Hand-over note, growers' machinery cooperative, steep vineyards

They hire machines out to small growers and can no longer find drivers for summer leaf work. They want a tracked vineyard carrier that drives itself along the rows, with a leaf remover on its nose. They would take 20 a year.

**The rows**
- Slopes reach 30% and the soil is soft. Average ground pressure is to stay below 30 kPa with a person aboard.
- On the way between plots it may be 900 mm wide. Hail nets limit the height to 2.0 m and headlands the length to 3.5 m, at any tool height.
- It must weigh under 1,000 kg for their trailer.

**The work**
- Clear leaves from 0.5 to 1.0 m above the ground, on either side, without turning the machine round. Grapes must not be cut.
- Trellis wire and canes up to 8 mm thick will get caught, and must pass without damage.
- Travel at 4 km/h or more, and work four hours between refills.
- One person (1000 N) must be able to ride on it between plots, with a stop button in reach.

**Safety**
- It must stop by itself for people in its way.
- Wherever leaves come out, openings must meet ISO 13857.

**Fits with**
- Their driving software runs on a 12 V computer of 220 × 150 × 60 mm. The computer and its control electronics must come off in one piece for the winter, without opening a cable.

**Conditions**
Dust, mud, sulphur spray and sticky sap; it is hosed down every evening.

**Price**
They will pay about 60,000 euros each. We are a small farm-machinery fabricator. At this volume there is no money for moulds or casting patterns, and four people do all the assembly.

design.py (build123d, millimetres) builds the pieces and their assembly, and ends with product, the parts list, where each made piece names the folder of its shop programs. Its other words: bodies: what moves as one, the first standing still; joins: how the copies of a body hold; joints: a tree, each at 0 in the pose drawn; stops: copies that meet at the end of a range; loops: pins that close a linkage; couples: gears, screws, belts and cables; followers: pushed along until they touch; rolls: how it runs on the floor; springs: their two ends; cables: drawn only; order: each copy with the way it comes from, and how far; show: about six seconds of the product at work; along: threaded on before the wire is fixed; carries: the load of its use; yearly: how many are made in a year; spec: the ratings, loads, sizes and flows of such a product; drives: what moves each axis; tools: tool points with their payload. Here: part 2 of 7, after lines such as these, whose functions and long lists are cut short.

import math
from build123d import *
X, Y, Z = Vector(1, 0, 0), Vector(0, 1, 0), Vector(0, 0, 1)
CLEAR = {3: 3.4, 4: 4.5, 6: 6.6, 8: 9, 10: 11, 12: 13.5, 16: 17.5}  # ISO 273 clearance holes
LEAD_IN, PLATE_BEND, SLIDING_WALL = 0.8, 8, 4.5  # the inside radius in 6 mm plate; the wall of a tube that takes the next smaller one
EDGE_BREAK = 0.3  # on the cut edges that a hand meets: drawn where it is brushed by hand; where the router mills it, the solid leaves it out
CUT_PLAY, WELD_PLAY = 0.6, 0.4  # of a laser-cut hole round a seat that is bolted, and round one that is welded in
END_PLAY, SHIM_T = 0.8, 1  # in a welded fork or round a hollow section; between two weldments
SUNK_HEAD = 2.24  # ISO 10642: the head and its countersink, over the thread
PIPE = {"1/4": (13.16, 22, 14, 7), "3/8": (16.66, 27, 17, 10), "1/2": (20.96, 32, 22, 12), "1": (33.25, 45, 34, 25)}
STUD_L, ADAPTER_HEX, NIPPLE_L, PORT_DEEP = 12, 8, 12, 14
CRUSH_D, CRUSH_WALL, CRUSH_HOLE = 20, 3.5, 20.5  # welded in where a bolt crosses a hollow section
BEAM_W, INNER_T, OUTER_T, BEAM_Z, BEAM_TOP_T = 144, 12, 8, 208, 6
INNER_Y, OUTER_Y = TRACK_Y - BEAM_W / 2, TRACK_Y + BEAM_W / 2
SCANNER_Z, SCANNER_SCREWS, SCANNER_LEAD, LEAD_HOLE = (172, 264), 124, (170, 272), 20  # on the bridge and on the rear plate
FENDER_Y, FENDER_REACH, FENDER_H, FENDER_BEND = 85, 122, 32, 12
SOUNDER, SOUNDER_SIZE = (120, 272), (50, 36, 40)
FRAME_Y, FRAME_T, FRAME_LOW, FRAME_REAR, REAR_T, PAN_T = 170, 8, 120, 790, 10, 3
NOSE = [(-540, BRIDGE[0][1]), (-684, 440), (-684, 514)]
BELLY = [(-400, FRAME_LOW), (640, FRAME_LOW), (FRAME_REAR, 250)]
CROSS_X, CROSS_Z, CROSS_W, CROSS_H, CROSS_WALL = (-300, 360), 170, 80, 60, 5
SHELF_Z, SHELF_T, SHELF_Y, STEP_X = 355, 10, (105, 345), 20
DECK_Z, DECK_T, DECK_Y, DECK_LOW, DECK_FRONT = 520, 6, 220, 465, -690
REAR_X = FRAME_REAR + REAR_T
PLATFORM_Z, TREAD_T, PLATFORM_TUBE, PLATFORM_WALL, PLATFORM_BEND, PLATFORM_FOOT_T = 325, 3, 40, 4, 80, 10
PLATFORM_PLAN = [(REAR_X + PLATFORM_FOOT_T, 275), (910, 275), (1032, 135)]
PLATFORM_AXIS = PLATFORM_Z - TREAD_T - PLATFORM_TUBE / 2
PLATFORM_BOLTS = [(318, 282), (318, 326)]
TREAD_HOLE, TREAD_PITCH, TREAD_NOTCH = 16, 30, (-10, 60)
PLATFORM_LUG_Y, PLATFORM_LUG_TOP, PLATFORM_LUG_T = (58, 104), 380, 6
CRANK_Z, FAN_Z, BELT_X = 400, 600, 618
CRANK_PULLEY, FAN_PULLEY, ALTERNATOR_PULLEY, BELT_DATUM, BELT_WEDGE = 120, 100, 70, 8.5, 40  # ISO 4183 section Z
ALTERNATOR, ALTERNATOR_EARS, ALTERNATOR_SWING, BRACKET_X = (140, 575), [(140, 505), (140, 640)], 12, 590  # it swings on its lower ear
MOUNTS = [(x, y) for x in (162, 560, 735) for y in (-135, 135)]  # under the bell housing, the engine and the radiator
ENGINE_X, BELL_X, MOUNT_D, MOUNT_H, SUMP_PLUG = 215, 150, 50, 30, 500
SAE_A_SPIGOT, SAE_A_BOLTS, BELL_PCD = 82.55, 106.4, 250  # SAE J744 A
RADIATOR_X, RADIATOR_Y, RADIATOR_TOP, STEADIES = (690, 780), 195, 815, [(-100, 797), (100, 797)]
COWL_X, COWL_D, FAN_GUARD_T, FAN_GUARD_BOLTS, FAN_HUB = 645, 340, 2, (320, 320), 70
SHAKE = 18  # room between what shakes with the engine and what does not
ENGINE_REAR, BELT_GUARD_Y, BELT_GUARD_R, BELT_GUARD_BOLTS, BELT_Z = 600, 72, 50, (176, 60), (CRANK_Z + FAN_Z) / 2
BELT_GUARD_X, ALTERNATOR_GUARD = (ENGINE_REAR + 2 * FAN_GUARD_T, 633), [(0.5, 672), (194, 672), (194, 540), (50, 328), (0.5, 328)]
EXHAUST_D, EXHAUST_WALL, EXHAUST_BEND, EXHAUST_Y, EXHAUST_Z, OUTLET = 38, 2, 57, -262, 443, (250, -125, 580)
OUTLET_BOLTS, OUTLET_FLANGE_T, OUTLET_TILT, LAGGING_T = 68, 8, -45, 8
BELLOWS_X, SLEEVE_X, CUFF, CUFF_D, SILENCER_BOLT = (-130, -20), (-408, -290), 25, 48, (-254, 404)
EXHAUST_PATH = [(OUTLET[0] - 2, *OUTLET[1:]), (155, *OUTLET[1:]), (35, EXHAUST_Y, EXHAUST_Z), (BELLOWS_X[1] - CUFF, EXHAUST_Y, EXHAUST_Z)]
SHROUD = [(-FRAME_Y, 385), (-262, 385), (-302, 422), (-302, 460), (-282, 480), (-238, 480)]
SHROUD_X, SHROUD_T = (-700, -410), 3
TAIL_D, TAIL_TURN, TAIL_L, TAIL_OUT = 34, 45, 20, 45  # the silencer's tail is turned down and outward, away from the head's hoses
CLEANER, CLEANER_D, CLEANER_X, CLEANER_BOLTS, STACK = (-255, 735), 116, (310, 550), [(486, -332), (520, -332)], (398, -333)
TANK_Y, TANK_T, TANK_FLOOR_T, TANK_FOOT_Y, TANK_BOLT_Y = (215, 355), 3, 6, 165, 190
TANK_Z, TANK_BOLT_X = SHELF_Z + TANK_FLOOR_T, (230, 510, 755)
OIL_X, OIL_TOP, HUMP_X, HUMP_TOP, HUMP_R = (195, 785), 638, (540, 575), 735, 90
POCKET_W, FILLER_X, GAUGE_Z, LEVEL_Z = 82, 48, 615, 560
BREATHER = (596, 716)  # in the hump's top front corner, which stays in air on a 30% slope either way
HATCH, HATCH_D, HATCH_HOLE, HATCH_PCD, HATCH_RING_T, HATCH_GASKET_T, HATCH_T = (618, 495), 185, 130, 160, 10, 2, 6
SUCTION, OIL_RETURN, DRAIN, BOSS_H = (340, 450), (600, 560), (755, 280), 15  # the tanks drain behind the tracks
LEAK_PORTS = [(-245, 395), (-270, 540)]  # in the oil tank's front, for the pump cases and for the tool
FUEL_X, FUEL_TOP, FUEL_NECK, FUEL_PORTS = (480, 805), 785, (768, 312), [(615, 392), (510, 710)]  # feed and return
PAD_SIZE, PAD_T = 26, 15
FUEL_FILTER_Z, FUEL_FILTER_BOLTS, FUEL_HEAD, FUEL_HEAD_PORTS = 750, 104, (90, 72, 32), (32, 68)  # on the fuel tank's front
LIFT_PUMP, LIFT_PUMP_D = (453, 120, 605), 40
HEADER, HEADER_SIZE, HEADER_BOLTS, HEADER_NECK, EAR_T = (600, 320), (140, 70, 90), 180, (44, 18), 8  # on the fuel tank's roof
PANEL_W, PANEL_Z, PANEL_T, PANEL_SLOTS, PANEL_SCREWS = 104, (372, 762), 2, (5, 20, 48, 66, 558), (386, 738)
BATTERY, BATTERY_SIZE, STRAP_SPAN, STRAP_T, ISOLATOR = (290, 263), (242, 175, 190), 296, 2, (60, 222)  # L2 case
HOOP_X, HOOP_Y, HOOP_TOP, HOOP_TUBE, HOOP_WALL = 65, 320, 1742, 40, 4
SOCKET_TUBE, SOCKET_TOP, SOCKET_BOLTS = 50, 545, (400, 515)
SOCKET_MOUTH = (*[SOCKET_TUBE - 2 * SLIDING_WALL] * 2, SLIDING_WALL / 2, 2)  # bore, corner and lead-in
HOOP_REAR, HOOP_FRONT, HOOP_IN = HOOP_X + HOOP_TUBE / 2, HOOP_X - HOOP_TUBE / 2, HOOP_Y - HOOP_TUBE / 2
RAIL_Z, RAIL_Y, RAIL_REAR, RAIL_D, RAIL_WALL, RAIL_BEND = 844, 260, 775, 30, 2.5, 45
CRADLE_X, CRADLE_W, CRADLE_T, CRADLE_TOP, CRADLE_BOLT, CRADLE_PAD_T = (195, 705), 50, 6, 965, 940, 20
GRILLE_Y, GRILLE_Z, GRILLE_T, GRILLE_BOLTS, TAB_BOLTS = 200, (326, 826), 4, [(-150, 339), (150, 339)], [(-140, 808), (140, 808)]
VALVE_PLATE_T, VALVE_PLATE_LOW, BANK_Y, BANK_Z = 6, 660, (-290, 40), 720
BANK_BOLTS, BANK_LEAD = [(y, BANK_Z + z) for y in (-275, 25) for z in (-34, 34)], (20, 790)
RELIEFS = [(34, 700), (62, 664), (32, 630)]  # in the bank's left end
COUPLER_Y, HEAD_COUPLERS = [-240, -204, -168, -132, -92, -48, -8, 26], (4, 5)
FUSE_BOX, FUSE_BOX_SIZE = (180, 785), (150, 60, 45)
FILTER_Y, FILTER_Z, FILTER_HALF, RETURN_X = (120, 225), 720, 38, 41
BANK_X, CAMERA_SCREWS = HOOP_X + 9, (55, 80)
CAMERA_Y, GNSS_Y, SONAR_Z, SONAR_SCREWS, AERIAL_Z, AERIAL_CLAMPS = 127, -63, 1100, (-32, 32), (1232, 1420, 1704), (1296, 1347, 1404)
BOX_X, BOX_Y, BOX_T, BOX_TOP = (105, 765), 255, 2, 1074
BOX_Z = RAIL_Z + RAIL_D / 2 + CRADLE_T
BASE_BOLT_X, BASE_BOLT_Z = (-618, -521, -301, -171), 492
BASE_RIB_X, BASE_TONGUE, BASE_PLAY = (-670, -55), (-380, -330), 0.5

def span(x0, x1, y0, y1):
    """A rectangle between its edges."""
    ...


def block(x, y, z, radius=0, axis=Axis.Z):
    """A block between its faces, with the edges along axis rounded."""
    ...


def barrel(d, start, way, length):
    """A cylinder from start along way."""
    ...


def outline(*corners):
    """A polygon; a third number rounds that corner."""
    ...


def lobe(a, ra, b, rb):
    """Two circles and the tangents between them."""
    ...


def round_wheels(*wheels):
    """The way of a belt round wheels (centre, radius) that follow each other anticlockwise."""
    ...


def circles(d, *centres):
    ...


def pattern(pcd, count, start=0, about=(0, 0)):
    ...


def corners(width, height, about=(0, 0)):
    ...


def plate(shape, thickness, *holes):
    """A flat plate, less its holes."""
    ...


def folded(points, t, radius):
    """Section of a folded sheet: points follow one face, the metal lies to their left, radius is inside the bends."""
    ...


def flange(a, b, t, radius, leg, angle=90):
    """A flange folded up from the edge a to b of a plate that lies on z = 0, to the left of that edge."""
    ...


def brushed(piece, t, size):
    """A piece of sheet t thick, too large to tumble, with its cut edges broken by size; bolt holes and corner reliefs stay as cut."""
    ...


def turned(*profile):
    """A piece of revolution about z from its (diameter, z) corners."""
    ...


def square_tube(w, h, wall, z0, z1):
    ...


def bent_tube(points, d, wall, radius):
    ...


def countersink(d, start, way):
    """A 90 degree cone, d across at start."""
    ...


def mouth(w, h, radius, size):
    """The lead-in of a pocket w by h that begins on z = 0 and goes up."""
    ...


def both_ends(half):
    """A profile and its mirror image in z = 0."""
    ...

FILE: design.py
def make_fender():
    """It stands round the front scanner, below its window."""
    plan = [(0, FENDER_Y), (-FENDER_REACH, FENDER_Y), (-FENDER_REACH, -FENDER_Y), (0, -FENDER_Y)]
    return plate(folded(plan, FRAME_T, FENDER_BEND), FENDER_H)


def make_scanner():
    """z from its mounting face. One sweeps 200 above the ground under the head, the other 230 above it under the platform."""
    with BuildPart() as part:
        add(plate(span(-SCANNER_SCREWS / 2 - 10, SCANNER_SCREWS / 2 + 10, -12, 12), 6, circles(CLEAR[6], *pattern(SCANNER_SCREWS, 2))))
        add(block((-52, 52), (-14, 26), (0, 102), 12, Axis.Y))
        add(Plane((0, -14, 54), z_dir=-Y) * turned((0, 0), (86, 0), (72, 32), (76, 32), (76, 38), (0, 38)))
    return part.part


# Frame and platform

def make_frame_side(edge_break=EDGE_BREAK):
    shape = outline(BELLY[0], (*BELLY[1], PAN_T), BELLY[2], (FRAME_REAR, SHELF_Z - SHELF_T), (STEP_X, SHELF_Z - SHELF_T), (STEP_X, DECK_Z - DECK_T),
                    NOSE[2], (*NOSE[1], PLATE_BEND), NOSE[0], (BELLY[0][0], NOSE[0][1], 30))
    with BuildSketch() as holes:
        with Locations(*[(x, CROSS_Z - CROSS_H / 2) for x in CROSS_X]):  # it drops onto the cross tubes
            RectangleRounded(CROSS_W + END_PLAY, 2 * CROSS_H, 1.5 * CROSS_WALL)
        with Locations((-190, 340)):  # to reach the pump's ports
            RectangleRounded(240, 130, 40)
    return brushed(plate(shape, FRAME_T, holes.sketch), FRAME_T, edge_break)


def make_cross_tube():
    return square_tube(CROSS_W, CROSS_H, CROSS_WALL, INNER_T - INNER_Y, INNER_Y - INNER_T)


def make_shelf(edge_break=EDGE_BREAK):
    """A tab carries the front mount, and the flywheel housing hangs behind it."""
    (inner, outer), wall, mount = SHELF_Y, FRAME_Y - FRAME_T, MOUNTS[0][0]
    tab, step = (mount - MOUNT_D / 2 - 2, mount + MOUNT_D / 2 + 1), ENGINE_X + 35 + SHAKE
    shape = outline((STEP_X, wall), (tab[0], wall, 10), (tab[0], inner, 20), (tab[1], inner, 20), (tab[1], wall, 10), (step, wall, 10), (step, inner, 10),
                    (FRAME_REAR, inner), (FRAME_REAR, outer + 8), (STEP_X, outer + 8, 10))
    return brushed(plate(shape, SHELF_T, circles(44, DRAIN), circles(CLEAR[10], *MOUNTS[1::2]), circles(10, *[(x, TANK_BOLT_Y) for x in TANK_BOLT_X]),
                         circles(8, *pattern(STRAP_SPAN, 2, 0, BATTERY)), circles(6, *pattern(70, 2, 90, ISOLATOR))), SHELF_T, edge_break)


def make_shelf_rib():
    top = SHELF_Z - SHELF_T
    return plate(outline((FRAME_Y, top), (SHELF_Y[1], top), (SHELF_Y[1], top - 10), (FRAME_Y, top - 32)), FRAME_T)


def make_rear_plate(edge_break=EDGE_BREAK):
    edge, low = SHELF_Y[1], BELLY[2][1]
    shape = outline((-edge, low, 12), (edge, low, 12), (edge, SHELF_Z), (-edge, SHELF_Z))
    return brushed(plate(shape, REAR_T, circles(10, *[(way * y, z) for way in (-1, 1) for y, z in PLATFORM_BOLTS]), circles(8, *GRILLE_BOLTS),
                         circles(6, *pattern(SCANNER_SCREWS, 2, 0, (0, SCANNER_Z[1]))), circles(4, *ear_screws(SOUNDER, SOUNDER_SIZE)),
                         circles(LEAD_HOLE, (0, SCANNER_LEAD[1]), SOUNDER)), REAR_T, edge_break)


def make_sounder():
    with BuildPart() as part:
        add([make_unit(SOUNDER_SIZE), barrel(30, (0, 0, SOUNDER_SIZE[2]), Z, 4)])
    return part.part


def make_belly_pan(edge_break=EDGE_BREAK):
    with BuildPart() as part:
        extrude(folded([BELLY[2], BELLY[1], BELLY[0]], PAN_T, PAN_T), FRAME_Y - 4, both=True)
        slope = (Vector(BELLY[2]) - Vector(BELLY[1])).normalized()
        for x, y in MOUNTS:  # drains, through which a socket reaches the mounts' bolts
            rise = max(x - BELLY[1][0], 0) * slope.Y / slope.X
            add(barrel(44, (x, FRAME_LOW + rise, y), slope.cross(Z) if rise else -Y, PAN_T), mode=Mode.SUBTRACT)
        add(barrel(80, (SUMP_PLUG, FRAME_LOW, 0), -Y, PAN_T), mode=Mode.SUBTRACT)  # under the sump's plug
    return brushed(part.part, PAN_T, edge_break)


def make_nose_plate(edge_break=EDGE_BREAK):
    with BuildPart() as part:
        extrude(folded(NOSE, DECK_T, PLATE_BEND), FRAME_Y - 4, both=True)
    return brushed(part.part, DECK_T, edge_break)


def channel(half, top, low, t, x):
    """A channel along x that opens downward."""
    with BuildPart() as part:
        extrude(Plane.YZ.offset(x[0]) * folded([(half, low), (half, top), (-half, top), (-half, low)], t, PLATE_BEND), x[1] - x[0], dir=X)
        add([barrel(CLEAR[10], (at, -half, BASE_BOLT_Z), Y, 2 * half) for at in BASE_BOLT_X], mode=Mode.SUBTRACT)
    return part.part


def make_deck(edge_break=EDGE_BREAK):
    with BuildPart() as part:
        add(channel(DECK_Y, DECK_Z, DECK_LOW, DECK_T, (DECK_FRONT, STEP_X)))
        add(block((-300, 100), (-110, 110), (DECK_LOW, DECK_Z), 30), mode=Mode.SUBTRACT)  # the pumps go in here
        for way in (-1, 1):  # for the tongues of the arm base
            slot = (way * (FRAME_Y - FRAME_T - END_PLAY), way * (FRAME_Y + END_PLAY))
            add(block((BASE_TONGUE[0] - BASE_PLAY, BASE_TONGUE[1] + BASE_PLAY), slot, (DECK_LOW, DECK_Z)), mode=Mode.SUBTRACT)
    return brushed(part.part, DECK_T, edge_break)


def make_socket():
    with BuildPart() as part:
        add(square_tube(SOCKET_TUBE, SOCKET_TUBE, SLIDING_WALL, SHELF_Z, SOCKET_TOP))
        add(Plane((0, 0, SOCKET_TOP), z_dir=-Z) * mouth(*SOCKET_MOUTH), mode=Mode.SUBTRACT)
        add([barrel(CLEAR[12], (0, -SOCKET_TUBE, z), Y, 2 * SOCKET_TUBE) for z in SOCKET_BOLTS], mode=Mode.SUBTRACT)
    return part.part


def make_socket_plate():
    half, low, top = 19, 445, 490
    shape = outline((-half, SHELF_Z), (half, SHELF_Z), (half, low, 8), (95, low, 8), (95, top, 8), (half, top, 8), (half, SOCKET_TOP),
                    (-half, SOCKET_TOP), (-half, top, 8), (-75, top, 20), (-75, low, 20), (-half, low, 8))
    return plate(shape, FRAME_T, circles(CLEAR[12], *[(0, z) for z in SOCKET_BOLTS]), circles(16, (-52, (low + top) / 2)))


PLATFORM_PATH = [(x, -y) for x, y in PLATFORM_PLAN] + PLATFORM_PLAN[::-1]


def make_platform_rim():
    return bent_tube(PLATFORM_PATH, PLATFORM_TUBE, PLATFORM_WALL, PLATFORM_BEND)


def make_platform_tread(edge_break=EDGE_BREAK):
    front, half = PLATFORM_PLAN[0][0] + 2 * TREAD_T, PLATFORM_PLAN[0][1]
    lip = half - 30
    rim = [(*at, PLATFORM_BEND) for at in PLATFORM_PATH[1:-1]]
    notch = [(front + 8, half), (front + 8, lip, 3), (front, lip)]  # reliefs beside the lip
    rear, (near, far) = PLATFORM_PLAN[-1][0], TREAD_NOTCH
    hand_hold = [(rear, -far), (rear - 20, -far, 6), (rear - 20, -near, 6), (rear, -near)]
    shape = outline(*[(x, -y, *r) for x, y, *r in notch[::-1]], *rim[:2], *hand_hold, *rim[2:], *notch)
    grid = [(front + 28 + row * TREAD_PITCH * 0.8, (k + row % 2 / 2) * TREAD_PITCH) for row in range(8) for k in range(-9, 9)]
    inside = offset(shape, -22, kind=Kind.INTERSECTION).face()
    with BuildPart() as part:
        add(plate(shape, TREAD_T, circles(TREAD_HOLE, *[at for at in grid if inside.is_inside(at)])))
        add(flange((front, lip), (front, -lip), TREAD_T, TREAD_T, 24))
    return brushed(part.part, TREAD_T, edge_break)


def make_platform_lug():
    """It stands on the rim's rear run; x across the machine, y up."""
    (near, far), low = PLATFORM_LUG_Y, PLATFORM_AXIS - 12
    shape = outline((near, low, 4), (far, low, 4), (far, PLATFORM_LUG_TOP, 6), (near + 14, PLATFORM_LUG_TOP, 6), (near, PLATFORM_Z + 10))
    return plate(shape, PLATFORM_LUG_T, circles(12, (far - 18, PLATFORM_LUG_TOP - 22)))


def make_platform_foot():
    shape = outline((250, 262, 6), (340, 262, 6), (340, 346, 6), (250, 346, 6))
    return plate(shape, PLATFORM_FOOT_T, circles(CLEAR[10], *PLATFORM_BOLTS), circles(10, (PLATFORM_PLAN[0][1], PLATFORM_AXIS)))


# Engine, pumps, cooling and exhaust; x lies along the crankshaft

OUTLET_HOLES = pattern(OUTLET_BOLTS, 2, OUTLET_TILT, OUTLET[1:])
BELT_GUARD_HOLES = corners(*BELT_GUARD_BOLTS, (0, BELT_Z))[:2]
GUARD_TABS = [Plane((0, *ALTERNATOR_GUARD[k]), x_dir=X, z_dir=X.cross(Vector(0, *ALTERNATOR_GUARD[k + 1]) - Vector(0, *ALTERNATOR_GUARD[k])))
              * Pos(0, along) for k, along in ((0, 130), (2, 160))]  # on the alternator guard's top and slope, z outward
GUARD_TAB_HOLES = [tuple((tab * Pos(0, 0, 16)).position)[1:] for tab in GUARD_TABS]


def outlet_shape():
    with BuildSketch() as shape:
        add([lobe((0, 0), 28, end, 12) for end in pattern(OUTLET_BOLTS, 2, OUTLET_TILT)])
    return shape.sketch


def alternator_bracket():
    """Open toward the side; the slot lets the alternator tighten the belt."""
    pivot, ear = ALTERNATOR_EARS
    shape = outline((90, 382), (134, 382, 8), (134, 484, 8), (162, 484, 12), (162, 530, 12), (110, 548, 12), (110, 602, 12), (182, 618, 12), (182, 702, 12), (90, 702))
    with BuildSketch() as slot:
        SlotArc(CenterArc(pivot, math.dist(pivot, ear), 90 - ALTERNATOR_SWING, 2 * ALTERNATOR_SWING), CLEAR[8])
    return plate(shape, ENGINE_REAR - BRACKET_X, slot.sketch, circles(CLEAR[8], pivot))


def make_engine():
    foot_z, (x, y, z) = SHELF_Z + MOUNT_H, OUTLET
    with BuildPart() as part:
        add(block((250, ENGINE_REAR), (-100, 100), (372, 640), 4))  # crankcase
        add(barrel(120, (480, *ALTERNATOR), X, BRACKET_X - 480), mode=Mode.SUBTRACT)
        add([block((270, 580), (-87, 87), (250, 372), 25), barrel(24, (SUMP_PLUG, 0, 250), -Z, 10)])  # sump and plug
        add(block((550, ENGINE_REAR), (-82, 82), (318, CRANK_Z), 4))  # timing gear case
        add(block((255, 595), (-90, 90), (640, 715), 12))  # cylinder head
        add(block((265, 585), (-60, 60), (715, 765), 22, Axis.X))  # rocker cover
        add(barrel(36, (285, 85, 540), (0, 3, 4), 125))  # oil filler with dipstick, reached over the battery
        add(barrel(280, (ENGINE_X, 0, CRANK_Z), X, 35))  # flywheel housing
        add(block((MOUNTS[3][0] - 25, MOUNTS[3][0] + 25), (-MOUNTS[3][1] - 25, MOUNTS[3][1] + 25), (foot_z, foot_z + 12), 10))
        add(barrel(76, (250, 121, 485), X, 170))  # starter
        add(barrel(70, (430, -100, 460), -Y, 75))  # oil filter
        add(block((330, 440), (100, 140), (550, 630), 8))  # injection pump
        add(barrel(LIFT_PUMP_D, Vector(LIFT_PUMP) - X * 13, X, 26))  # fuel lift pump
        add([barrel(34, (352, 120, 630), Z, 45), block((340, 400), (140, 178), (565, 615), 6, Axis.Y)])  # fuel solenoid and throttle actuator
        add([block((280, 520), (-140, -90), (600, 645), 18, Axis.X), barrel(56, OUTLET, X, 70)])  # exhaust manifold
        extrude(Plane.YZ.offset(x) * Pos(y, z) * outlet_shape(), 18)
        add(block((280, 540), (-125, -88), (665, 710), 14, Axis.X))  # inlet manifold
        add(barrel(70, (595, 0, FAN_Z), X, 12))  # water pump
        add(Plane.YZ.offset(BRACKET_X) * alternator_bracket())
        add([barrel(8, (x, *at), X, 16) for at in OUTLET_HOLES], mode=Mode.SUBTRACT)
        add([barrel(6, (ENGINE_REAR, *at), -X, 14) for at in BELT_GUARD_HOLES + GUARD_TAB_HOLES], mode=Mode.SUBTRACT)
        add(barrel(EXHAUST_D - 2 * EXHAUST_WALL, OUTLET, X, 25), mode=Mode.SUBTRACT)
        add([barrel(224, (ENGINE_X, 0, CRANK_Z), X, 30), barrel(40.1, (ENGINE_X, 0, CRANK_Z), X, 400)], mode=Mode.SUBTRACT)
        add(barrel(20.1, (570, 0, FAN_Z), X, 50), mode=Mode.SUBTRACT)
        add([barrel(10, (ENGINE_X, *at), X, 25) for at in pattern(BELL_PCD, 4, 45, (0, CRANK_Z))], mode=Mode.SUBTRACT)
        add([barrel(10, (*at, foot_z), Z, 12) for at in MOUNTS[2:4]], mode=Mode.SUBTRACT)
    return part.part


def belt_half(out):
    """Half the width of the belt and of its grooves, so far outside the datum line."""
    return BELT_DATUM / 2 + out * math.tan(math.radians(BELT_WEDGE / 2))


def pulley(d):
    """Corners of a pulley of datum diameter d."""
    flank = [(d + 2 * out, belt_half(out)) for out in (2.5, -7)]
    return [(d + 5, BELT_X - 9), *[(at, BELT_X - half) for at, half in flank], *[(at, BELT_X + half) for at, half in flank[::-1]], (d + 5, BELT_X + 9)]


def make_crankshaft():
    """With its flywheel, the flexible coupling's splined hub and the crank pulley; along z."""
    with BuildPart() as part:
        add(turned((16, 170), (50, 170), (50, 200), (140, 200), (140, ENGINE_X + 3), (216, ENGINE_X + 3), (216, ENGINE_X + 30),
                   (40, ENGINE_X + 30), (40, ENGINE_REAR), (56, ENGINE_REAR), (56, BELT_X - 9), *pulley(CRANK_PULLEY), (0, BELT_X + 9), (0, 200), (16, 200)))
        add(block((6, 9), (-2, 2), (170, 200)))
    return part.part


def make_cooling_fan():
    with BuildPart() as part:
        add(turned((0, 570), (20, 570), (20, BELT_X - 9), *pulley(FAN_PULLEY), (FAN_HUB, BELT_X + 9), (FAN_HUB, 687), (0, 687)))
        with Locations(*[Rot(0, 0, 60 * k) * Pos(89, 0, 672) * Rot(25, 0, 0) for k in range(6)]):
            Box(118, 56, 3)
    return part.part


def make_alternator():
    """Along z."""
    ears = [(y - ALTERNATOR[0], z - ALTERNATOR[1]) for y, z in ALTERNATOR_EARS]
    with BuildPart() as part:
        add(turned((0, BRACKET_X - 100), (78, BRACKET_X - 100), (90, BRACKET_X - 92), (90, BRACKET_X), (0, BRACKET_X)))
        for ear in ears:
            extrude(Plane.XY.offset(BRACKET_X) * lobe((0, 0), 30, ear, 12), -18)
        add([barrel(17.1, (0, 0, BRACKET_X), -Z, 80), *[barrel(8, (*ear, BRACKET_X), -Z, 18) for ear in ears]], mode=Mode.SUBTRACT)
    return part.part


def make_alternator_pulley():
    return turned((0, BRACKET_X - 80), (17, BRACKET_X - 80), (17, BELT_X - 9), *pulley(ALTERNATOR_PULLEY), (0, BELT_X + 9))


def make_fan_belt():
    """It is 876 long on the pulleys with the alternator in the middle of its slot, and can be slackened or tightened by 23."""
    path = round_wheels(((0, CRANK_Z), CRANK_PULLEY / 2), (ALTERNATOR, ALTERNATOR_PULLEY / 2), ((0, FAN_Z), FAN_PULLEY / 2))
    run = path.edges().filter_by(GeomType.LINE)[0]
    outward = (run @ 0.5 - Face(path).center()).project_to_plane(Plane((0, 0, 0), z_dir=run % 0.5))
    with BuildPart() as part:
        with BuildSketch(Plane(run @ 0, x_dir=outward, z_dir=run % 0)):
            add(outline((2, belt_half(2)), (-4, belt_half(-4)), (-4, -belt_half(-4)), (2, -belt_half(2))))
        sweep(path=path)
    return part.part


def make_belt_guard():
    """It closes round the belt's left run, with a tab that lies on the engine."""
    t, half, tall = FAN_GUARD_T, BELT_GUARD_Y, FAN_Z - CRANK_Z + 2 * BELT_GUARD_Y
    with BuildPart() as part:
        with BuildSketch(Plane.YZ.offset(BELT_GUARD_X[0])):
            RectangleRounded(2 * (half + t), tall + 2 * t, BELT_GUARD_R + t)
            RectangleRounded(2 * half, tall, BELT_GUARD_R, mode=Mode.SUBTRACT)
            add(span(-tall, 0.5, -tall, tall), mode=Mode.SUBTRACT)
        extrude(amount=BELT_GUARD_X[1] - BELT_GUARD_X[0])
        add(Plane((0, half, 0), x_dir=X, z_dir=Y) * flange((BELT_GUARD_X[0], 50), (BELT_GUARD_X[0], -50), t, t, 22))
        add([barrel(CLEAR[6], (ENGINE_REAR, *at), X, t) for at in corners(*BELT_GUARD_BOLTS)[2:]], mode=Mode.SUBTRACT)
    return part.part


def make_alternator_guard():
    """It closes round the belt's other runs and the alternator's pulley."""
    t, (front, rear) = FAN_GUARD_T, BELT_GUARD_X
    with BuildPart() as part:
        extrude(Plane.YZ.offset(front) * folded(ALTERNATOR_GUARD, t, t), rear - front, dir=X)
        add([tab * flange((front, 18), (front, -18), t, t, 22) for tab in GUARD_TABS])
        add([barrel(CLEAR[6], (ENGINE_REAR, *at), X, t) for at in GUARD_TAB_HOLES], mode=Mode.SUBTRACT)
    return part.part


def make_bell_housing():
    """Its feet stand on the front mounts, ahead of the pack's centre of mass."""
    (x, y), foot = MOUNTS[1], SHELF_Z + MOUNT_H - CRANK_Z
    with BuildPart() as part:
        add([block((way * 68, way * (y + 25)), (foot, foot + 12), (x - 25, x + 25), 10, Axis.Y) for way in (-1, 1)])
        add([barrel(10, (way * y, foot, x), Y, 12) for way in (-1, 1)], mode=Mode.SUBTRACT)
        add(turned((SAE_A_SPIGOT, BELL_X), (140, BELL_X), (140, BELL_X + 20), (220, ENGINE_X - 12), (280, ENGINE_X - 12), (280, ENGINE_X),
                   (200, ENGINE_X), (160, ENGINE_X - 22), (SAE_A_SPIGOT, BELL_X + 20)))
        add([barrel(CLEAR[10], (*at, ENGINE_X - 12), Z, 12) for at in pattern(BELL_PCD, 4, 45)], mode=Mode.SUBTRACT)
        add([barrel(10, (*at, BELL_X), Z, 20) for at in pattern(SAE_A_BOLTS, 2)], mode=Mode.SUBTRACT)
    return part.part


def make_pump():
    """From its SAE A flange forward: two piston sections with their controls, then the gear pump."""
    with BuildPart() as part:
        with BuildSketch(Plane.YZ):
            SlotOverall(132, 96)
            add(circles(CLEAR[10], *pattern(SAE_A_BOLTS, 2)), mode=Mode.SUBTRACT)
        extrude(amount=-14)
        add([barrel(SAE_A_SPIGOT, (0, 0, 0), X, 6), barrel(70, (0, 0, 0), -X, 300)])
        for x in (-150, -280):
            add(block((x, x + 120), (-38, 38), (-70, 65), 12, Axis.X))
            add(block((x + 25, x + 95), (-30, 30), (65, 100), 5))
            add(barrel(34, (x + 60, -75, 82), Y, 150))  # the two control coils
        add([block((-380, -290), (-42, 42), (-50, 50), 20, Axis.X), block((-357, -313), (-106, -42), (-22, 22), 8, Axis.X)])  # with its suction elbow
        add(barrel(16.1, (6, 0, 0), -X, 330), mode=Mode.SUBTRACT)
    return part.part


def make_pump_shaft():
    with BuildPart() as part:
        add(turned((0, BELL_X - 324), (16, BELL_X - 324), (16, 200), (0, 200)))
        add(block((6, 9), (-2, 2), (168, 200)), mode=Mode.SUBTRACT)
    return part.part


def make_mount(d, height, thread, stud, socket):
    """A rubber buffer with a stud at z = 0 and a tapped hole in its other end."""
    return turned((0, -stud), (thread, -stud), (thread, 0), (d, 0), (d, height), (thread, height), (thread, height - socket), (0, height - socket))


FAN_GUARD_HOLES = corners(*FAN_GUARD_BOLTS, (0, FAN_Z))


def make_radiator():
    low = SHELF_Z + MOUNT_H
    with BuildPart() as part:
        add(block(RADIATOR_X, (-RADIATOR_Y, RADIATOR_Y), (low, RADIATOR_TOP), 8, Axis.X))
        add([barrel(d, (COWL_X, *at), X, RADIATOR_X[0] - COWL_X) for d, at in [(COWL_D + 4, (0, FAN_Z)), *[(24, at) for at in FAN_GUARD_HOLES]]])  # the cowl
        add(barrel(COWL_D, (COWL_X, 0, FAN_Z), X, RADIATOR_X[0] + 12 - COWL_X), mode=Mode.SUBTRACT)
        add([barrel(6, (COWL_X, *at), X, 14) for at in FAN_GUARD_HOLES], mode=Mode.SUBTRACT)
        with Locations(*[(RADIATOR_X[1], 12 * k, FAN_Z + 20) for k in range(-14, 15)]):
            Box(8, 5, 320, mode=Mode.SUBTRACT)  # the oil cooler's fins
        add([barrel(10, (x, y, low), Z, 32) for x, y in MOUNTS[4:]], mode=Mode.SUBTRACT)
        add([barrel(6, (RADIATOR_X[1], *at), -X, 22) for at in STEADIES], mode=Mode.SUBTRACT)
    return part.part


def make_fan_guard():
    """One of two halves that close round the fan's hub, behind the belt."""
    rim, gap, ears = COWL_D / 2 + 2, FAN_HUB / 2 + SHAKE, corners(*FAN_GUARD_BOLTS)[2:]
    with BuildPart() as part:
        with BuildSketch():
            add([circles(2 * rim, (0, 0)), *[lobe((x / 2, y / 2), 30, (x, y), 12) for x, y in ears]])
            add([circles(2 * gap, (0, 0)), span(-rim, 0.5, -rim, rim), circles(CLEAR[6], *ears)], mode=Mode.SUBTRACT)
            for x in range(14, 150, 12):
                low, top = gap + 10 if x < gap + 12 else 5, round(math.sqrt((rim - 12) ** 2 - x * x))
                with Locations((x, (low + top) / 2), (x, -(low + top) / 2)):
                    SlotOverall(top - low, 8, rotation=90, mode=Mode.SUBTRACT)
        extrude(amount=FAN_GUARD_T)
    return part.part


def make_exhaust_pipe():
    return bent_tube(EXHAUST_PATH, EXHAUST_D, EXHAUST_WALL, EXHAUST_BEND)


def make_exhaust_flange():
    return plate(outlet_shape(), OUTLET_FLANGE_T, circles(EXHAUST_D + WELD_PLAY, (0, 0)), circles(CLEAR[8], *pattern(OUTLET_BOLTS, 2, OUTLET_TILT)))


def make_exhaust_lagging():
    """Wound on tight, from behind the flange's bolts until the pipe is clear of the valves and the oil tank."""
    first, bend, last = map(Vector, EXHAUST_PATH[:3])
    return bent_tube([first - X * 18, bend, bend + (last - bend) * 0.8], EXHAUST_D + 2 * LAGGING_T, LAGGING_T + 0.5, EXHAUST_BEND)


def make_exhaust_bellows():
    """It lets the engine and its short pipe shake while the rest stands still."""
    end = (BELLOWS_X[1] - BELLOWS_X[0]) / 2
    folds = [(CUFF_D - 4 * (k % 2), (end - CUFF) * k / 6) for k in range(1, 7)]
    return turned(*both_ends([(CUFF_D, 0.5), *folds, (CUFF_D, end), (EXHAUST_D, end)]))


def make_exhaust_sleeve():
    end = (SLEEVE_X[1] - SLEEVE_X[0]) / 2
    return turned(*both_ends([(CUFF_D - 4, end - CUFF), (CUFF_D, end - CUFF), (CUFF_D, end), (EXHAUST_D, end)]))


SILENCER_X = SLEEVE_X[0] + 2 * CUFF
LINK_PIPE_L = BELLOWS_X[0] + CUFF - SILENCER_X - 1


def make_link_pipe():
    return make_spacer(EXHAUST_D, EXHAUST_D - 2 * EXHAUST_WALL, LINK_PIPE_L)


SILENCER_NECK, SILENCER_LUG = SILENCER_X - SHROUD_X[1], (SILENCER_BOLT[0] - EXHAUST_Y, EXHAUST_Z - SILENCER_BOLT[1])

def make_silencer():
    """Along z, from the end of its inlet; its lug points to +y."""
    neck, (x, y) = SILENCER_NECK, SILENCER_LUG
    start, corner, bore = neck + 265, neck + 280, TAIL_D - 2 * EXHAUST_WALL
    mouth = Z * corner + (Z * TAIL_L).rotate(Axis.X, -TAIL_TURN).rotate(Axis.Z, TAIL_OUT)
    with BuildPart() as part:
        add(Pos(0, 0, neck) * plate(span(x - 10, x + 10, 0, y + 9), 10, circles(8, SILENCER_LUG), circles(56, (0, 0))))
        add(turned((34, 0), (EXHAUST_D, 0), (EXHAUST_D, neck), (60, neck), (60, neck + 255), (TAIL_D, start), (bore, start),
                   (bore, neck + 261), (56, neck + 251), (56, neck + 4), (34, neck + 4)))
        add(bent_tube([Z * start, Z * corner, mouth], TAIL_D, EXHAUST_WALL, TAIL_D))
    return part.part


def make_shroud():
    with BuildPart() as part:
        extrude(folded(SHROUD[::-1], SHROUD_T, SHROUD_T), SHROUD_X[1] - SHROUD_X[0])
    return part.part


def make_shroud_end():
    inner = -DECK_Y - 8
    shape = outline((inner, SHROUD[0][1]), *[(*at, 2 * SHROUD_T) for at in SHROUD[1:-1]], (inner, SHROUD[-1][1]))
    return plate(shape, DECK_T, circles(CUFF_D + END_PLAY, (EXHAUST_Y, EXHAUST_Z)), circles(CLEAR[8], SILENCER_BOLT))


def make_air_cleaner():
    (y, z), (front, rear) = CLEANER, CLEANER_X
    foot = OIL_TOP + PAD_T
    with BuildPart() as part:
        add(barrel(CLEANER_D, (front, y, z), X, rear - front))
        fillet(part.edges().filter_by(GeomType.CIRCLE), 14)
        add([barrel(CLEANER_D + 8, (x, y, z), X, 6) for x in (440, 480, 505, 530)])  # the band and the lid's ribs
        add([block((480, 536), (y + dy - 2, y + dy + 2), (z + dz - 2, z + dz + 2)) for dy, dz in pattern(CLEANER_D + 2, 12)])
        add(Pos(0, y, z) * Rot(20, 0, 0) * block((508, 528), (-14, 14), (CLEANER_D / 2 - 4, CLEANER_D / 2 + 8), 3))  # the lid's latch
        add(barrel(56, (STACK[0], y, z + 35), -Y, y - STACK[1] - 30))
        (first, edge), (last, _) = CLEANER_BOLTS
        add([block((first - 13, last + 13), (y - 30, y + 20), (foot, z)), block((first - 13, last + 13), (edge - 13, y), (foot, foot + 8))])
        add([barrel(CLEAR[8], (*at, foot), Z, 8) for at in CLEANER_BOLTS], mode=Mode.SUBTRACT)
        add(barrel(54, (STACK[0], STACK[1] + 30, z + 35), -Y, 30), mode=Mode.SUBTRACT)
    return part.part


def make_intake_stack():
    """The elbow, the pipe and the domed rain cap; z up from the cleaner's inlet."""
    cap = outline((24, 135), (31, 135), (31, 165), (75, 165), (75, 172), (70, 208, 10), (50, 214, 6), (34, 235, 40), (0, 235), (0, 225), (30, 225), (64, 196), (64, 172), (24, 172))
    with BuildPart() as part:
        add(bent_tube([(0, 30, 0), (0, -1, 0), (0, -1, 170)], 54, 3, 30))
        revolve(Plane.XZ.offset(1) * cap, Axis((0, -1, 0), Z))
    return part.part


# Tanks and battery

OIL_PROFILE = [(OIL_X[1], TANK_Z), (OIL_X[1], HUMP_TOP, HUMP_R - TANK_T), (HUMP_X[1], HUMP_TOP), (HUMP_X[0], OIL_TOP), (OIL_X[0], OIL_TOP), (OIL_X[0], TANK_Z)]
FUEL_PROFILE = [(FUEL_X[1], FUEL_TOP), (FUEL_X[0], FUEL_TOP), (FUEL_X[0], TANK_Z)]
WRAP_W = TANK_Y[1] - TANK_Y[0] - 2 * TANK_T
POCKET = (OIL_X[1] - HUMP_R, HUMP_TOP - HUMP_R)


def tank_side(profile, *holes):
    rounded = [(x, z, (radius or [TANK_T])[0] + TANK_T) for x, z, *radius in profile[1:-1]]
    foot = [(profile[0][0], TANK_Z)] if profile[0][1] > TANK_Z else []
    return plate(outline(*foot, profile[0], *rounded, profile[-1]), TANK_T, *holes)


def make_oil_tank_face(edge_break=EDGE_BREAK):
    return brushed(tank_side(OIL_PROFILE, circles(HATCH_HOLE, HATCH)), TANK_T, edge_break)


def make_oil_tank_back():
    return tank_side(OIL_PROFILE, circles(PIPE["1"][2], SUCTION), circles(PIPE["1/2"][2], OIL_RETURN, BREATHER))


def make_oil_tank_wrap():
    with BuildPart() as part:
        extrude(folded(OIL_PROFILE, TANK_T, TANK_T), WRAP_W / 2, both=True)
        add(block((POCKET[0], OIL_X[1]), (POCKET[1], HUMP_TOP), (-POCKET_W / 2, POCKET_W / 2)), mode=Mode.SUBTRACT)
        add([barrel(PIPE["1/2"][2], (OIL_X[1], z, 0), -X, TANK_T) for z in (GAUGE_Z, LEVEL_Z)], mode=Mode.SUBTRACT)
        add([barrel(PIPE["1/2"][2], (OIL_X[0], z, -y - sum(TANK_Y) / 2), X, TANK_T) for y, z in LEAK_PORTS], mode=Mode.SUBTRACT)
    return part.part


def make_filler_pocket():
    with BuildPart() as part:
        extrude(folded([(0, HUMP_R), (0, 0), (HUMP_R, 0)], TANK_T, TANK_T), POCKET_W / 2 - TANK_T, both=True)
        add(barrel(PIPE["1/2"][2], (FILLER_X, 0, 0), Y, TANK_T), mode=Mode.SUBTRACT)
    return part.part


def make_pocket_cheek():
    with BuildSketch() as shape:
        Circle(HUMP_R)
        add(span(0, HUMP_R, 0, HUMP_R), mode=Mode.INTERSECT)
    return plate(shape.sketch, TANK_T)


def tank_floor(x, bolts):
    rear = min(x[1], FRAME_REAR - 4)
    shape = outline((x[0], TANK_FOOT_Y, 10), (rear, TANK_FOOT_Y, 10), *([(rear, TANK_Y[0]), (x[1], TANK_Y[0])] if x[1] > rear else []),
                    (x[1], TANK_Y[1]), (x[0], TANK_Y[1]))
    return plate(shape, TANK_FLOOR_T, circles(CLEAR[10], *[(at, TANK_BOLT_Y) for at in bolts]), circles(PIPE["1/2"][2], DRAIN))


def make_oil_tank_floor(edge_break=EDGE_BREAK):
    return brushed(tank_floor(OIL_X, TANK_BOLT_X), TANK_FLOOR_T, edge_break)


def make_fuel_tank_floor(edge_break=EDGE_BREAK):
    return brushed(tank_floor(FUEL_X, TANK_BOLT_X[1:]), TANK_FLOOR_T, edge_break)


def hatch_disc(thickness, screw, *holes):
    return plate(circles(HATCH_D, (0, 0)), thickness, circles(screw, *pattern(HATCH_PCD, 8)), *holes)


def make_hatch_ring():
    return hatch_disc(HATCH_RING_T, 6, circles(HATCH_HOLE, (0, 0)))


def make_hatch_gasket():
    return hatch_disc(HATCH_GASKET_T, CLEAR[6], circles(HATCH_HOLE, (0, 0)))


def make_hatch():
    with BuildPart() as part:
        add(hatch_disc(HATCH_T, CLEAR[6]))
        add([countersink(6 * SUNK_HEAD, (*at, HATCH_T), -Z) for at in pattern(HATCH_PCD, 8)], mode=Mode.SUBTRACT)
    return part.part


def make_tank_pad():
    return plate(span(-PAD_SIZE / 2, PAD_SIZE / 2, -PAD_SIZE / 2, PAD_SIZE / 2), PAD_T, circles(8, (0, 0)))


def make_weld_boss(size):
    bore, d, *_ = PIPE[size]
    return turned((bore, 0), (d, 0), (d, BOSS_H - 1), (d - 2, BOSS_H), (bore, BOSS_H))


def make_tank_plug(size="1/2", bored=False):
    """The plugs, the sight glass and the hose unions share this outside; each seals on a ring in its collar."""
    thread, d, _, bore = PIPE[size]
    with BuildPart() as part:
        add(turned((0, -12), (thread, -12), (thread, 0), (d, 0), (d, 3), (0, 3)))
        with BuildSketch():
            RegularPolygon((d - 5) / 2, 6, major_radius=False)
        extrude(amount=12)
        if bored:
            Cylinder(bore / 2, 24, mode=Mode.SUBTRACT)
    return part.part


def make_socket_plug():
    """DIN 908, G1/2."""
    thread = PIPE["1/2"][0]
    with BuildPart() as part:
        add(turned((0, -PORT_DEEP), (thread, -PORT_DEEP), (thread, 0), (26, 0), (26, 4), (0, 4)))
        with BuildSketch(Plane.XY.offset(4)):
            RegularPolygon(5, 6, major_radius=False)
        extrude(amount=-7.5, mode=Mode.SUBTRACT)
    return part.part


def make_breather():
    """Its elbow points up, along x, and carries the filter cap."""
    top = Vector(45, 0, 30)
    with BuildPart() as part:
        add([make_tank_plug(bored=True), bent_tube([(0, 0, 10), (0, 0, top.Z), top], 20, 4, 12)])
        add(Plane(top, z_dir=X) * turned((12, 0), (42, 0), (42, 22), (36, 26), (0, 26), (0, 20), (12, 20)))
    return part.part


ELBOW = (45, 0, 32)  # where its hose begins


def make_suction_elbow():
    with BuildPart() as part:
        add([make_tank_plug("1", bored=True), bent_tube([(0, 0, 10), (0, 0, ELBOW[2]), ELBOW], 34, 4.5, 19)])
    return part.part


def make_fuel_tank_face(edge_break=EDGE_BREAK):
    return brushed(tank_side(FUEL_PROFILE), TANK_T, edge_break)


def make_fuel_tank_back(edge_break=EDGE_BREAK):
    return brushed(tank_side(FUEL_PROFILE, circles(PIPE["1/2"][2], *FUEL_PORTS)), TANK_T, edge_break)


def make_fuel_tank_wrap():
    with BuildPart() as part:
        extrude(folded(FUEL_PROFILE, TANK_T, TANK_T), WRAP_W / 2, both=True)
        add(barrel(42, (FUEL_NECK[0], FUEL_TOP, TANK_MIDDLE - FUEL_NECK[1]), -Y, TANK_T), mode=Mode.SUBTRACT)
    return part.part


def make_fuel_tank_end():
    return plate(span(-WRAP_W / 2, WRAP_W / 2, TANK_Z, FUEL_TOP - TANK_T), TANK_T)


def make_fuel_neck():
    return turned((42, 0), (48, 0), (48, 34), (42, 34))


def make_fuel_cap():
    with BuildPart() as part:
        add(turned((48, 16), (76, 16), (76, 40), (64, 48), (0, 48), (0, 34), (48, 34)))
        with PolarLocations(41, 10):
            Cylinder(6, 100, mode=Mode.SUBTRACT)
    return part.part


def make_fuel_filter():
    """Its flange lies on x = 0; the primer is on top, and the water bowl with its cock hangs under the can."""
    (deep, wide, high), ear = FUEL_HEAD, FUEL_FILTER_BOLTS / 2
    with BuildPart() as part:
        add([block((-EAR_T, 0), (-ear - 12, ear + 12), (-12, 12), 6, Axis.X), block((-deep, 0), (-wide / 2, wide / 2), (-high / 2, high / 2), 6)])
        add(Pos(-sum(FUEL_HEAD_PORTS) / 2, 0) * turned((0, 34), (24, 34), (30, 30), (30, 0), (wide, 0), (wide, -105), (58, -110), (58, -138), (14, -146), (14, -160), (0, -160)))
        add([barrel(CLEAR[8], (0, y, 0), -X, EAR_T) for y in (-ear, ear)], mode=Mode.SUBTRACT)
    return part.part


def make_header_tank():
    """The highest point of the cooling circuit, which is filled, bled and relieved here."""
    (length, width, height), (neck, rise), wall = HEADER_SIZE, HEADER_NECK, 3
    with BuildPart() as part:
        add(block((-length / 2, length / 2), (-width / 2, width / 2), (0, height), 10, Axis.X))
        add(plate(span(-HEADER_BOLTS / 2 - 12, HEADER_BOLTS / 2 + 12, -15, 15), EAR_T, circles(CLEAR[8], *pattern(HEADER_BOLTS, 2))))
        add(barrel(neck, (0, 0, height), Z, rise))
        add(block((wall - length / 2, length / 2 - wall), (wall - width / 2, width / 2 - wall), (wall, height - wall), 10 - wall, Axis.X), mode=Mode.SUBTRACT)
        add(barrel(neck - 4 * wall, (0, 0, height - wall), Z, rise + wall), mode=Mode.SUBTRACT)
    return part.part


def make_pressure_cap():
    """It seals on the neck's rim, at z = 0."""
    neck = HEADER_NECK[0]
    with BuildPart() as part:
        add(turned((neck, -14), (58, -14), (58, 6), (50, 10), (0, 10), (0, 0), (neck, 0)))
        with PolarLocations(32, 8):
            Cylinder(5, 40, mode=Mode.SUBTRACT)
    return part.part


def make_rear_panel(edge_break=EDGE_BREAK):
    """Seen from behind, x across and y up; its flanges slant forward. The slots are windows in front of the fuel tank."""
    half, (low, top), t = PANEL_W / 2, PANEL_Z, PANEL_T
    count, wide, high, pitch, middle = PANEL_SLOTS
    with BuildPart() as part:
        with BuildSketch():
            add(span(-half, half, low, top))
            with Locations((0, middle)):
                with GridLocations(0, pitch, 1, count):
                    RectangleRounded(wide, high, 4, mode=Mode.SUBTRACT)
            add(circles(CLEAR[8], *[(0, z) for z in PANEL_SCREWS]), mode=Mode.SUBTRACT)
        extrude(amount=t)
        add([flange((half, low), (half, top), t, t, 19, 45), flange((-half, top), (-half, low), t, t, 19, 45), flange((half, top), (-half, top), t, t, 44, 14)])
    return brushed(part.part, PANEL_T, edge_break)


def make_battery():
    length, width, height = BATTERY_SIZE
    with BuildPart() as part:
        add(block((-length / 2, length / 2), (-width / 2, width / 2), (0, height - 15)))
        fillet(part.edges(), 4)
        add([barrel(18, (x, -60, height - 15), Z, 15) for x in (-95, 95)])
    return part.part


STRAP_END = STRAP_SPAN / 2 + 14


def make_battery_tray(edge_break=EDGE_BREAK):
    half = BATTERY_SIZE[1] / 2 + 0.3 + STRAP_T
    with BuildPart() as part:
        extrude(Plane.YZ * folded([(-half, 25), (-half, 0), (half, 0), (half, 25)], STRAP_T, STRAP_T), STRAP_END, both=True)
        extrude(circles(CLEAR[8], *pattern(STRAP_SPAN, 2)), STRAP_T, mode=Mode.SUBTRACT)
    return brushed(part.part, STRAP_T, edge_break)


def make_battery_strap(edge_break=EDGE_BREAK):
    leg, top = BATTERY_SIZE[0] / 2 + 0.3, BATTERY_SIZE[2] - 15
    with BuildPart() as part:
        extrude(folded([(-STRAP_END, 0), (-leg, 0), (-leg, top), (leg, top), (leg, 0), (STRAP_END, 0)], STRAP_T, STRAP_T), 20, both=True)
        add([barrel(CLEAR[8], (x, 0, 0), Y, STRAP_T) for x, _ in pattern(STRAP_SPAN, 2)], mode=Mode.SUBTRACT)
    return brushed(part.part, STRAP_T, edge_break)


def make_isolator():
    with BuildPart() as part:
        add(plate(span(-20, 20, -44, 44), 6, circles(CLEAR[6], *pattern(70, 2, 90))))
        add([block((-20, 20), (-24, 24), (6, 70), 5), barrel(30, (0, 0, 70), Z, 8), block((-4, 4), (-20, 20), (78, 92), 3)])
    return part.part


# Hoop, rack, grille and valves

def make_hoop_post():
    """Upright; +y is the outer side, which the mitre leaves longest."""
    half = HOOP_TUBE / 2
    with BuildPart() as part:
        add(square_tube(HOOP_TUBE, HOOP_TUBE, HOOP_WALL, SHELF_Z, HOOP_TOP))
        split(bisect_by=Plane((0, 0, HOOP_TOP - half), z_dir=(0, -1, 1)), keep=Keep.BOTTOM)
        add([barrel(CRUSH_HOLE, (0, -half, z), Y, HOOP_TUBE) for z in SOCKET_BOLTS], mode=Mode.SUBTRACT)
        add([barrel(4, (x, 0, SONAR_Z + z), X, HOOP_WALL) for x in (-half, half - HOOP_WALL) for z in SONAR_SCREWS], mode=Mode.SUBTRACT)
    return part.part


def make_post_crush_tube():
    return make_spacer(CRUSH_D, CRUSH_D - 2 * CRUSH_WALL, HOOP_TUBE)


def make_hoop_bar():
    """Along z; +y is the upper side."""
    half = HOOP_TUBE / 2
    with BuildPart() as part:
        add(square_tube(HOOP_TUBE, HOOP_TUBE, HOOP_WALL, -HOOP_Y - half, HOOP_Y + half))
        for way in (-1, 1):
            split(bisect_by=Plane((0, 0, way * HOOP_Y), z_dir=(0, -1, way)), keep=Keep.BOTTOM)
        add([barrel(4, (0, -half, -CAMERA_Y + z), Y, HOOP_WALL) for z in (-CAMERA_SCREWS[0], -CAMERA_SCREWS[1])], mode=Mode.SUBTRACT)
        add(barrel(4, (0, half, -GNSS_Y), -Y, HOOP_WALL), mode=Mode.SUBTRACT)
    return part.part


def make_hoop_brace():
    return square_tube(HOOP_TUBE, HOOP_TUBE, HOOP_WALL, -HOOP_IN, HOOP_IN)


def ear_screws(middle, size):
    return pattern(size[0] + 14, 2, 0, middle)


def make_valve_plate():
    with BuildSketch() as window:
        with Locations(((COUPLER_Y[0] + COUPLER_Y[-1]) / 2, BANK_Z)):
            SlotCenterToCenter(COUPLER_Y[-1] - COUPLER_Y[0], 44)
    bolts = BANK_BOLTS + [(y + dy, FILTER_Z) for y in FILTER_Y for dy in (-22, 22)]
    return plate(span(-HOOP_IN, HOOP_IN, VALVE_PLATE_LOW, RAIL_Z - HOOP_TUBE / 2), VALVE_PLATE_T, window.sketch, circles(CLEAR[8], *bolts),
                 circles(30, BANK_LEAD), circles(4, *ear_screws(FUSE_BOX, FUSE_BOX_SIZE)))


RAIL_PATH = [(HOOP_REAR, -RAIL_Y), (RAIL_REAR, -RAIL_Y), (RAIL_REAR, RAIL_Y), (HOOP_REAR, RAIL_Y)]


def make_rack_rail():
    return bent_tube(RAIL_PATH, RAIL_D, RAIL_WALL, RAIL_BEND)


TAB_T = REAR_X - RAIL_REAR - RAIL_D / 2


def make_grille_tab():
    top = RAIL_Z + 10 - TAB_BOLTS[0][1]
    return plate(outline((-15, -14, 6), (15, -14, 6), (15, top), (-15, top)), TAB_T, circles(8, (0, 0)))


CRADLE_Y = BOX_Y + CRADLE_PAD_T + CRADLE_T


def make_cradle(edge_break=EDGE_BREAK):
    low = BOX_Z - CRADLE_T
    with BuildPart() as part:
        section = folded([(-CRADLE_Y, CRADLE_TOP), (-CRADLE_Y, low), (CRADLE_Y, low), (CRADLE_Y, CRADLE_TOP)], CRADLE_T, PLATE_BEND)
        extrude(section, CRADLE_W / 2, both=True)
        add(barrel(CLEAR[8], (-CRADLE_Y, CRADLE_BOLT, 0), X, 2 * CRADLE_Y), mode=Mode.SUBTRACT)
    return brushed(part.part, CRADLE_T, edge_break)


def make_cradle_pad():
    with BuildSketch() as shape:
        with Locations((0, -15)):
            RectangleRounded(CRADLE_W, 2 * (CRADLE_TOP - CRADLE_BOLT + 15), 4)
    return plate(shape.sketch, CRADLE_PAD_T, circles(CLEAR[8], (0, 0)))


def make_star_knob():
    with BuildPart() as part:
        add(turned((0, -35), (8, -35), (8, 0), (18, 0), (18, 12), (40, 14), (40, 23), (34, 26), (0, 26)))
        with PolarLocations(23, 6):
            Cylinder(7, 100, mode=Mode.SUBTRACT)
    return part.part


def make_grille():
    with BuildSketch() as slots:
        with Locations((0, 578)):
            with GridLocations(22, 0, 17, 1):
                SlotOverall(404, 11, rotation=90)
    return plate(span(-GRILLE_Y, GRILLE_Y, *GRILLE_Z), GRILLE_T, slots.sketch, circles(CLEAR[8], *GRILLE_BOLTS, *TAB_BOLTS), circles(CLEAR[6], *STEADIES))


def coupler_size(k):
    return "1/2" if k in HEAD_COUPLERS else "1/4"


def make_valve_bank():
    """Screw-in cartridge valves stand on the manifold's step; x from its mounting face."""
    low, step = BANK_Z - 45, BANK_Z - 5
    with BuildPart() as part:
        add([block((0, 90), BANK_Y, (low, BANK_Z + 45), 4), block((80, 145), BANK_Y, (low, step), 4)])
        add(block((0, 90), (BANK_Y[0], BANK_Y[0] + 50), (RELIEFS[-1][1] - 20, BANK_Z), 4))  # inlet section
        add([barrel(d, (118, y, step), Z, high) for y, d, high in ((-205, 36, 100), (-140, 45, 70), (-70, 45, 70), (0, 36, 100))])  # lift, unloader, head, swing
        add(block((0, 50), (BANK_LEAD[0] - 40, BANK_Y[1]), (BANK_Z, BANK_LEAD[1] + 20), 4))  # the coils' junction
        add([barrel(20, (x, BANK_Y[0], z), Y, 24) for x, z in RELIEFS], mode=Mode.SUBTRACT)
        add(barrel(30, (28, -265, BANK_Z + 45), Z, 40))  # pressure switch
        add([barrel(8, (0, y, z), X, 18) for y, z in BANK_BOLTS], mode=Mode.SUBTRACT)
        add([barrel(PIPE[coupler_size(k)][0], (0, y, BANK_Z), X, PORT_DEEP) for k, y in enumerate(COUPLER_Y)], mode=Mode.SUBTRACT)
        add(barrel(PIPE["1/2"][0], (RETURN_X, BANK_Y[1], FILTER_Z), -Y, PORT_DEEP), mode=Mode.SUBTRACT)
    return part.part


def make_relief_valve():
    with BuildPart() as part:
        add([turned((0, -22), (20, -22), (20, 0), (19, 0), (19, 30), (12, 30), (12, 42), (0, 42)), make_panel_nut(12, 27, 14)])
    return part.part


def make_fuse_box():
    with BuildPart() as part:
        add([make_unit(FUSE_BOX_SIZE), barrel(24, (0, 0, FUSE_BOX_SIZE[2]), Z, 6), block((-1, 1), (-10, 10), (FUSE_BOX_SIZE[2], FUSE_BOX_SIZE[2] + 26))])  # start key
    return part.part


COUPLER_L = 70


def make_coupler(size):
    thread, body, *_ = PIPE[size]
    return turned((0, -12), (thread, -12), (thread, 0), (body, 0), (body, 18), (body + 6, 18), (body + 6, 46), (body, 48), (body, COUPLER_L), (0, COUPLER_L))


def make_oil_filter():
    with BuildPart() as part:
        add(block((0, 80), (-FILTER_HALF, FILTER_HALF), (-22, 22), 6))
        add(barrel(PIPE["1/2"][0], (RETURN_X, -FILTER_HALF, 0), Y, PORT_DEEP + 1), mode=Mode.SUBTRACT)
        add(Pos(42, 0, -22) * turned((0, 0), (76, 0), (76, -100), (64, -110), (0, -110)))
        add([barrel(8, (0, y, 0), X, 18) for y in (-22, 22)], mode=Mode.SUBTRACT)
    return part.part


def make_camera():
    """It hangs from z = 0 and looks toward -x."""
    with BuildPart() as part:
        add(plate(outline((-18, -10, 8), (18, -10, 8), (18, 92, 8), (-18, 92, 8)), -5, circles(CLEAR[4], *[(0, y) for y in CAMERA_SCREWS])))
        add(barrel(20, (0, 8, -5), -Z, 20))
        add(Plane((16, 8, -48), z_dir=(-1, 0, -0.15)) * turned((0, 4), (56, 4), (58, 0), (72, 0), (76, 3), (76, 28), (42, 84), (34, 84), (32, 80), (0, 80)))
    return part.part


def make_sonar():
    """It looks 45 degrees outward, past the tool, and ranges the vine row on its side."""
    with BuildPart() as part:
        add(plate(outline((-42, -14, 6), (42, -14, 6), (42, 14, 6), (-42, 14, 6)), 5, circles(CLEAR[4], *[(x, 0) for x in SONAR_SCREWS])))
        add([block((-20, 20), (-14, 14), (5, 20), 4), barrel(24, (0, 0, 14), Z - Y, 22)])
    return part.part


def make_gnss_antenna():
    return turned((0, -6), (4, -6), (4, 0), (38, 0), (38, 8), (26, 15), (0, 17))


AERIAL_D = 42


def make_aerial():
    low, step, top = AERIAL_Z
    return turned((0, low), (AERIAL_D, low), (AERIAL_D, step), (24, step + 10), (24, top - 4), (16, top), (0, top))


def make_aerial_band():
    """Round the post and the aerial that lies against its front."""
    def round_both(grow):
        with BuildSketch() as sketch:
            RectangleRounded(HOOP_TUBE + 2 * grow, HOOP_TUBE + 2 * grow, 1.5 * HOOP_WALL + grow)
            add(lobe((-(HOOP_TUBE + AERIAL_D) / 2, 0), AERIAL_D / 2 + grow, (0, 0), HOOP_TUBE / 2 - 0.5 + grow))
        return sketch.sketch

    return plate(round_both(1.5), 8, round_both(0))


def make_hoop_tie():
    """Round the hoop's tube and the cable that runs along its +x face."""
    def round_both(grow):
        with BuildSketch() as sketch:
            RectangleRounded(HOOP_TUBE + 2 * grow, HOOP_TUBE + 2 * grow, 1.5 * HOOP_WALL + grow)
            add(lobe((HOOP_TUBE / 2 + 5, 0), 3.5 + grow, (0, 0), HOOP_TUBE / 2 - 0.5 + grow))
        return sketch.sketch

    return plate(round_both(1.2), 5, round_both(0))
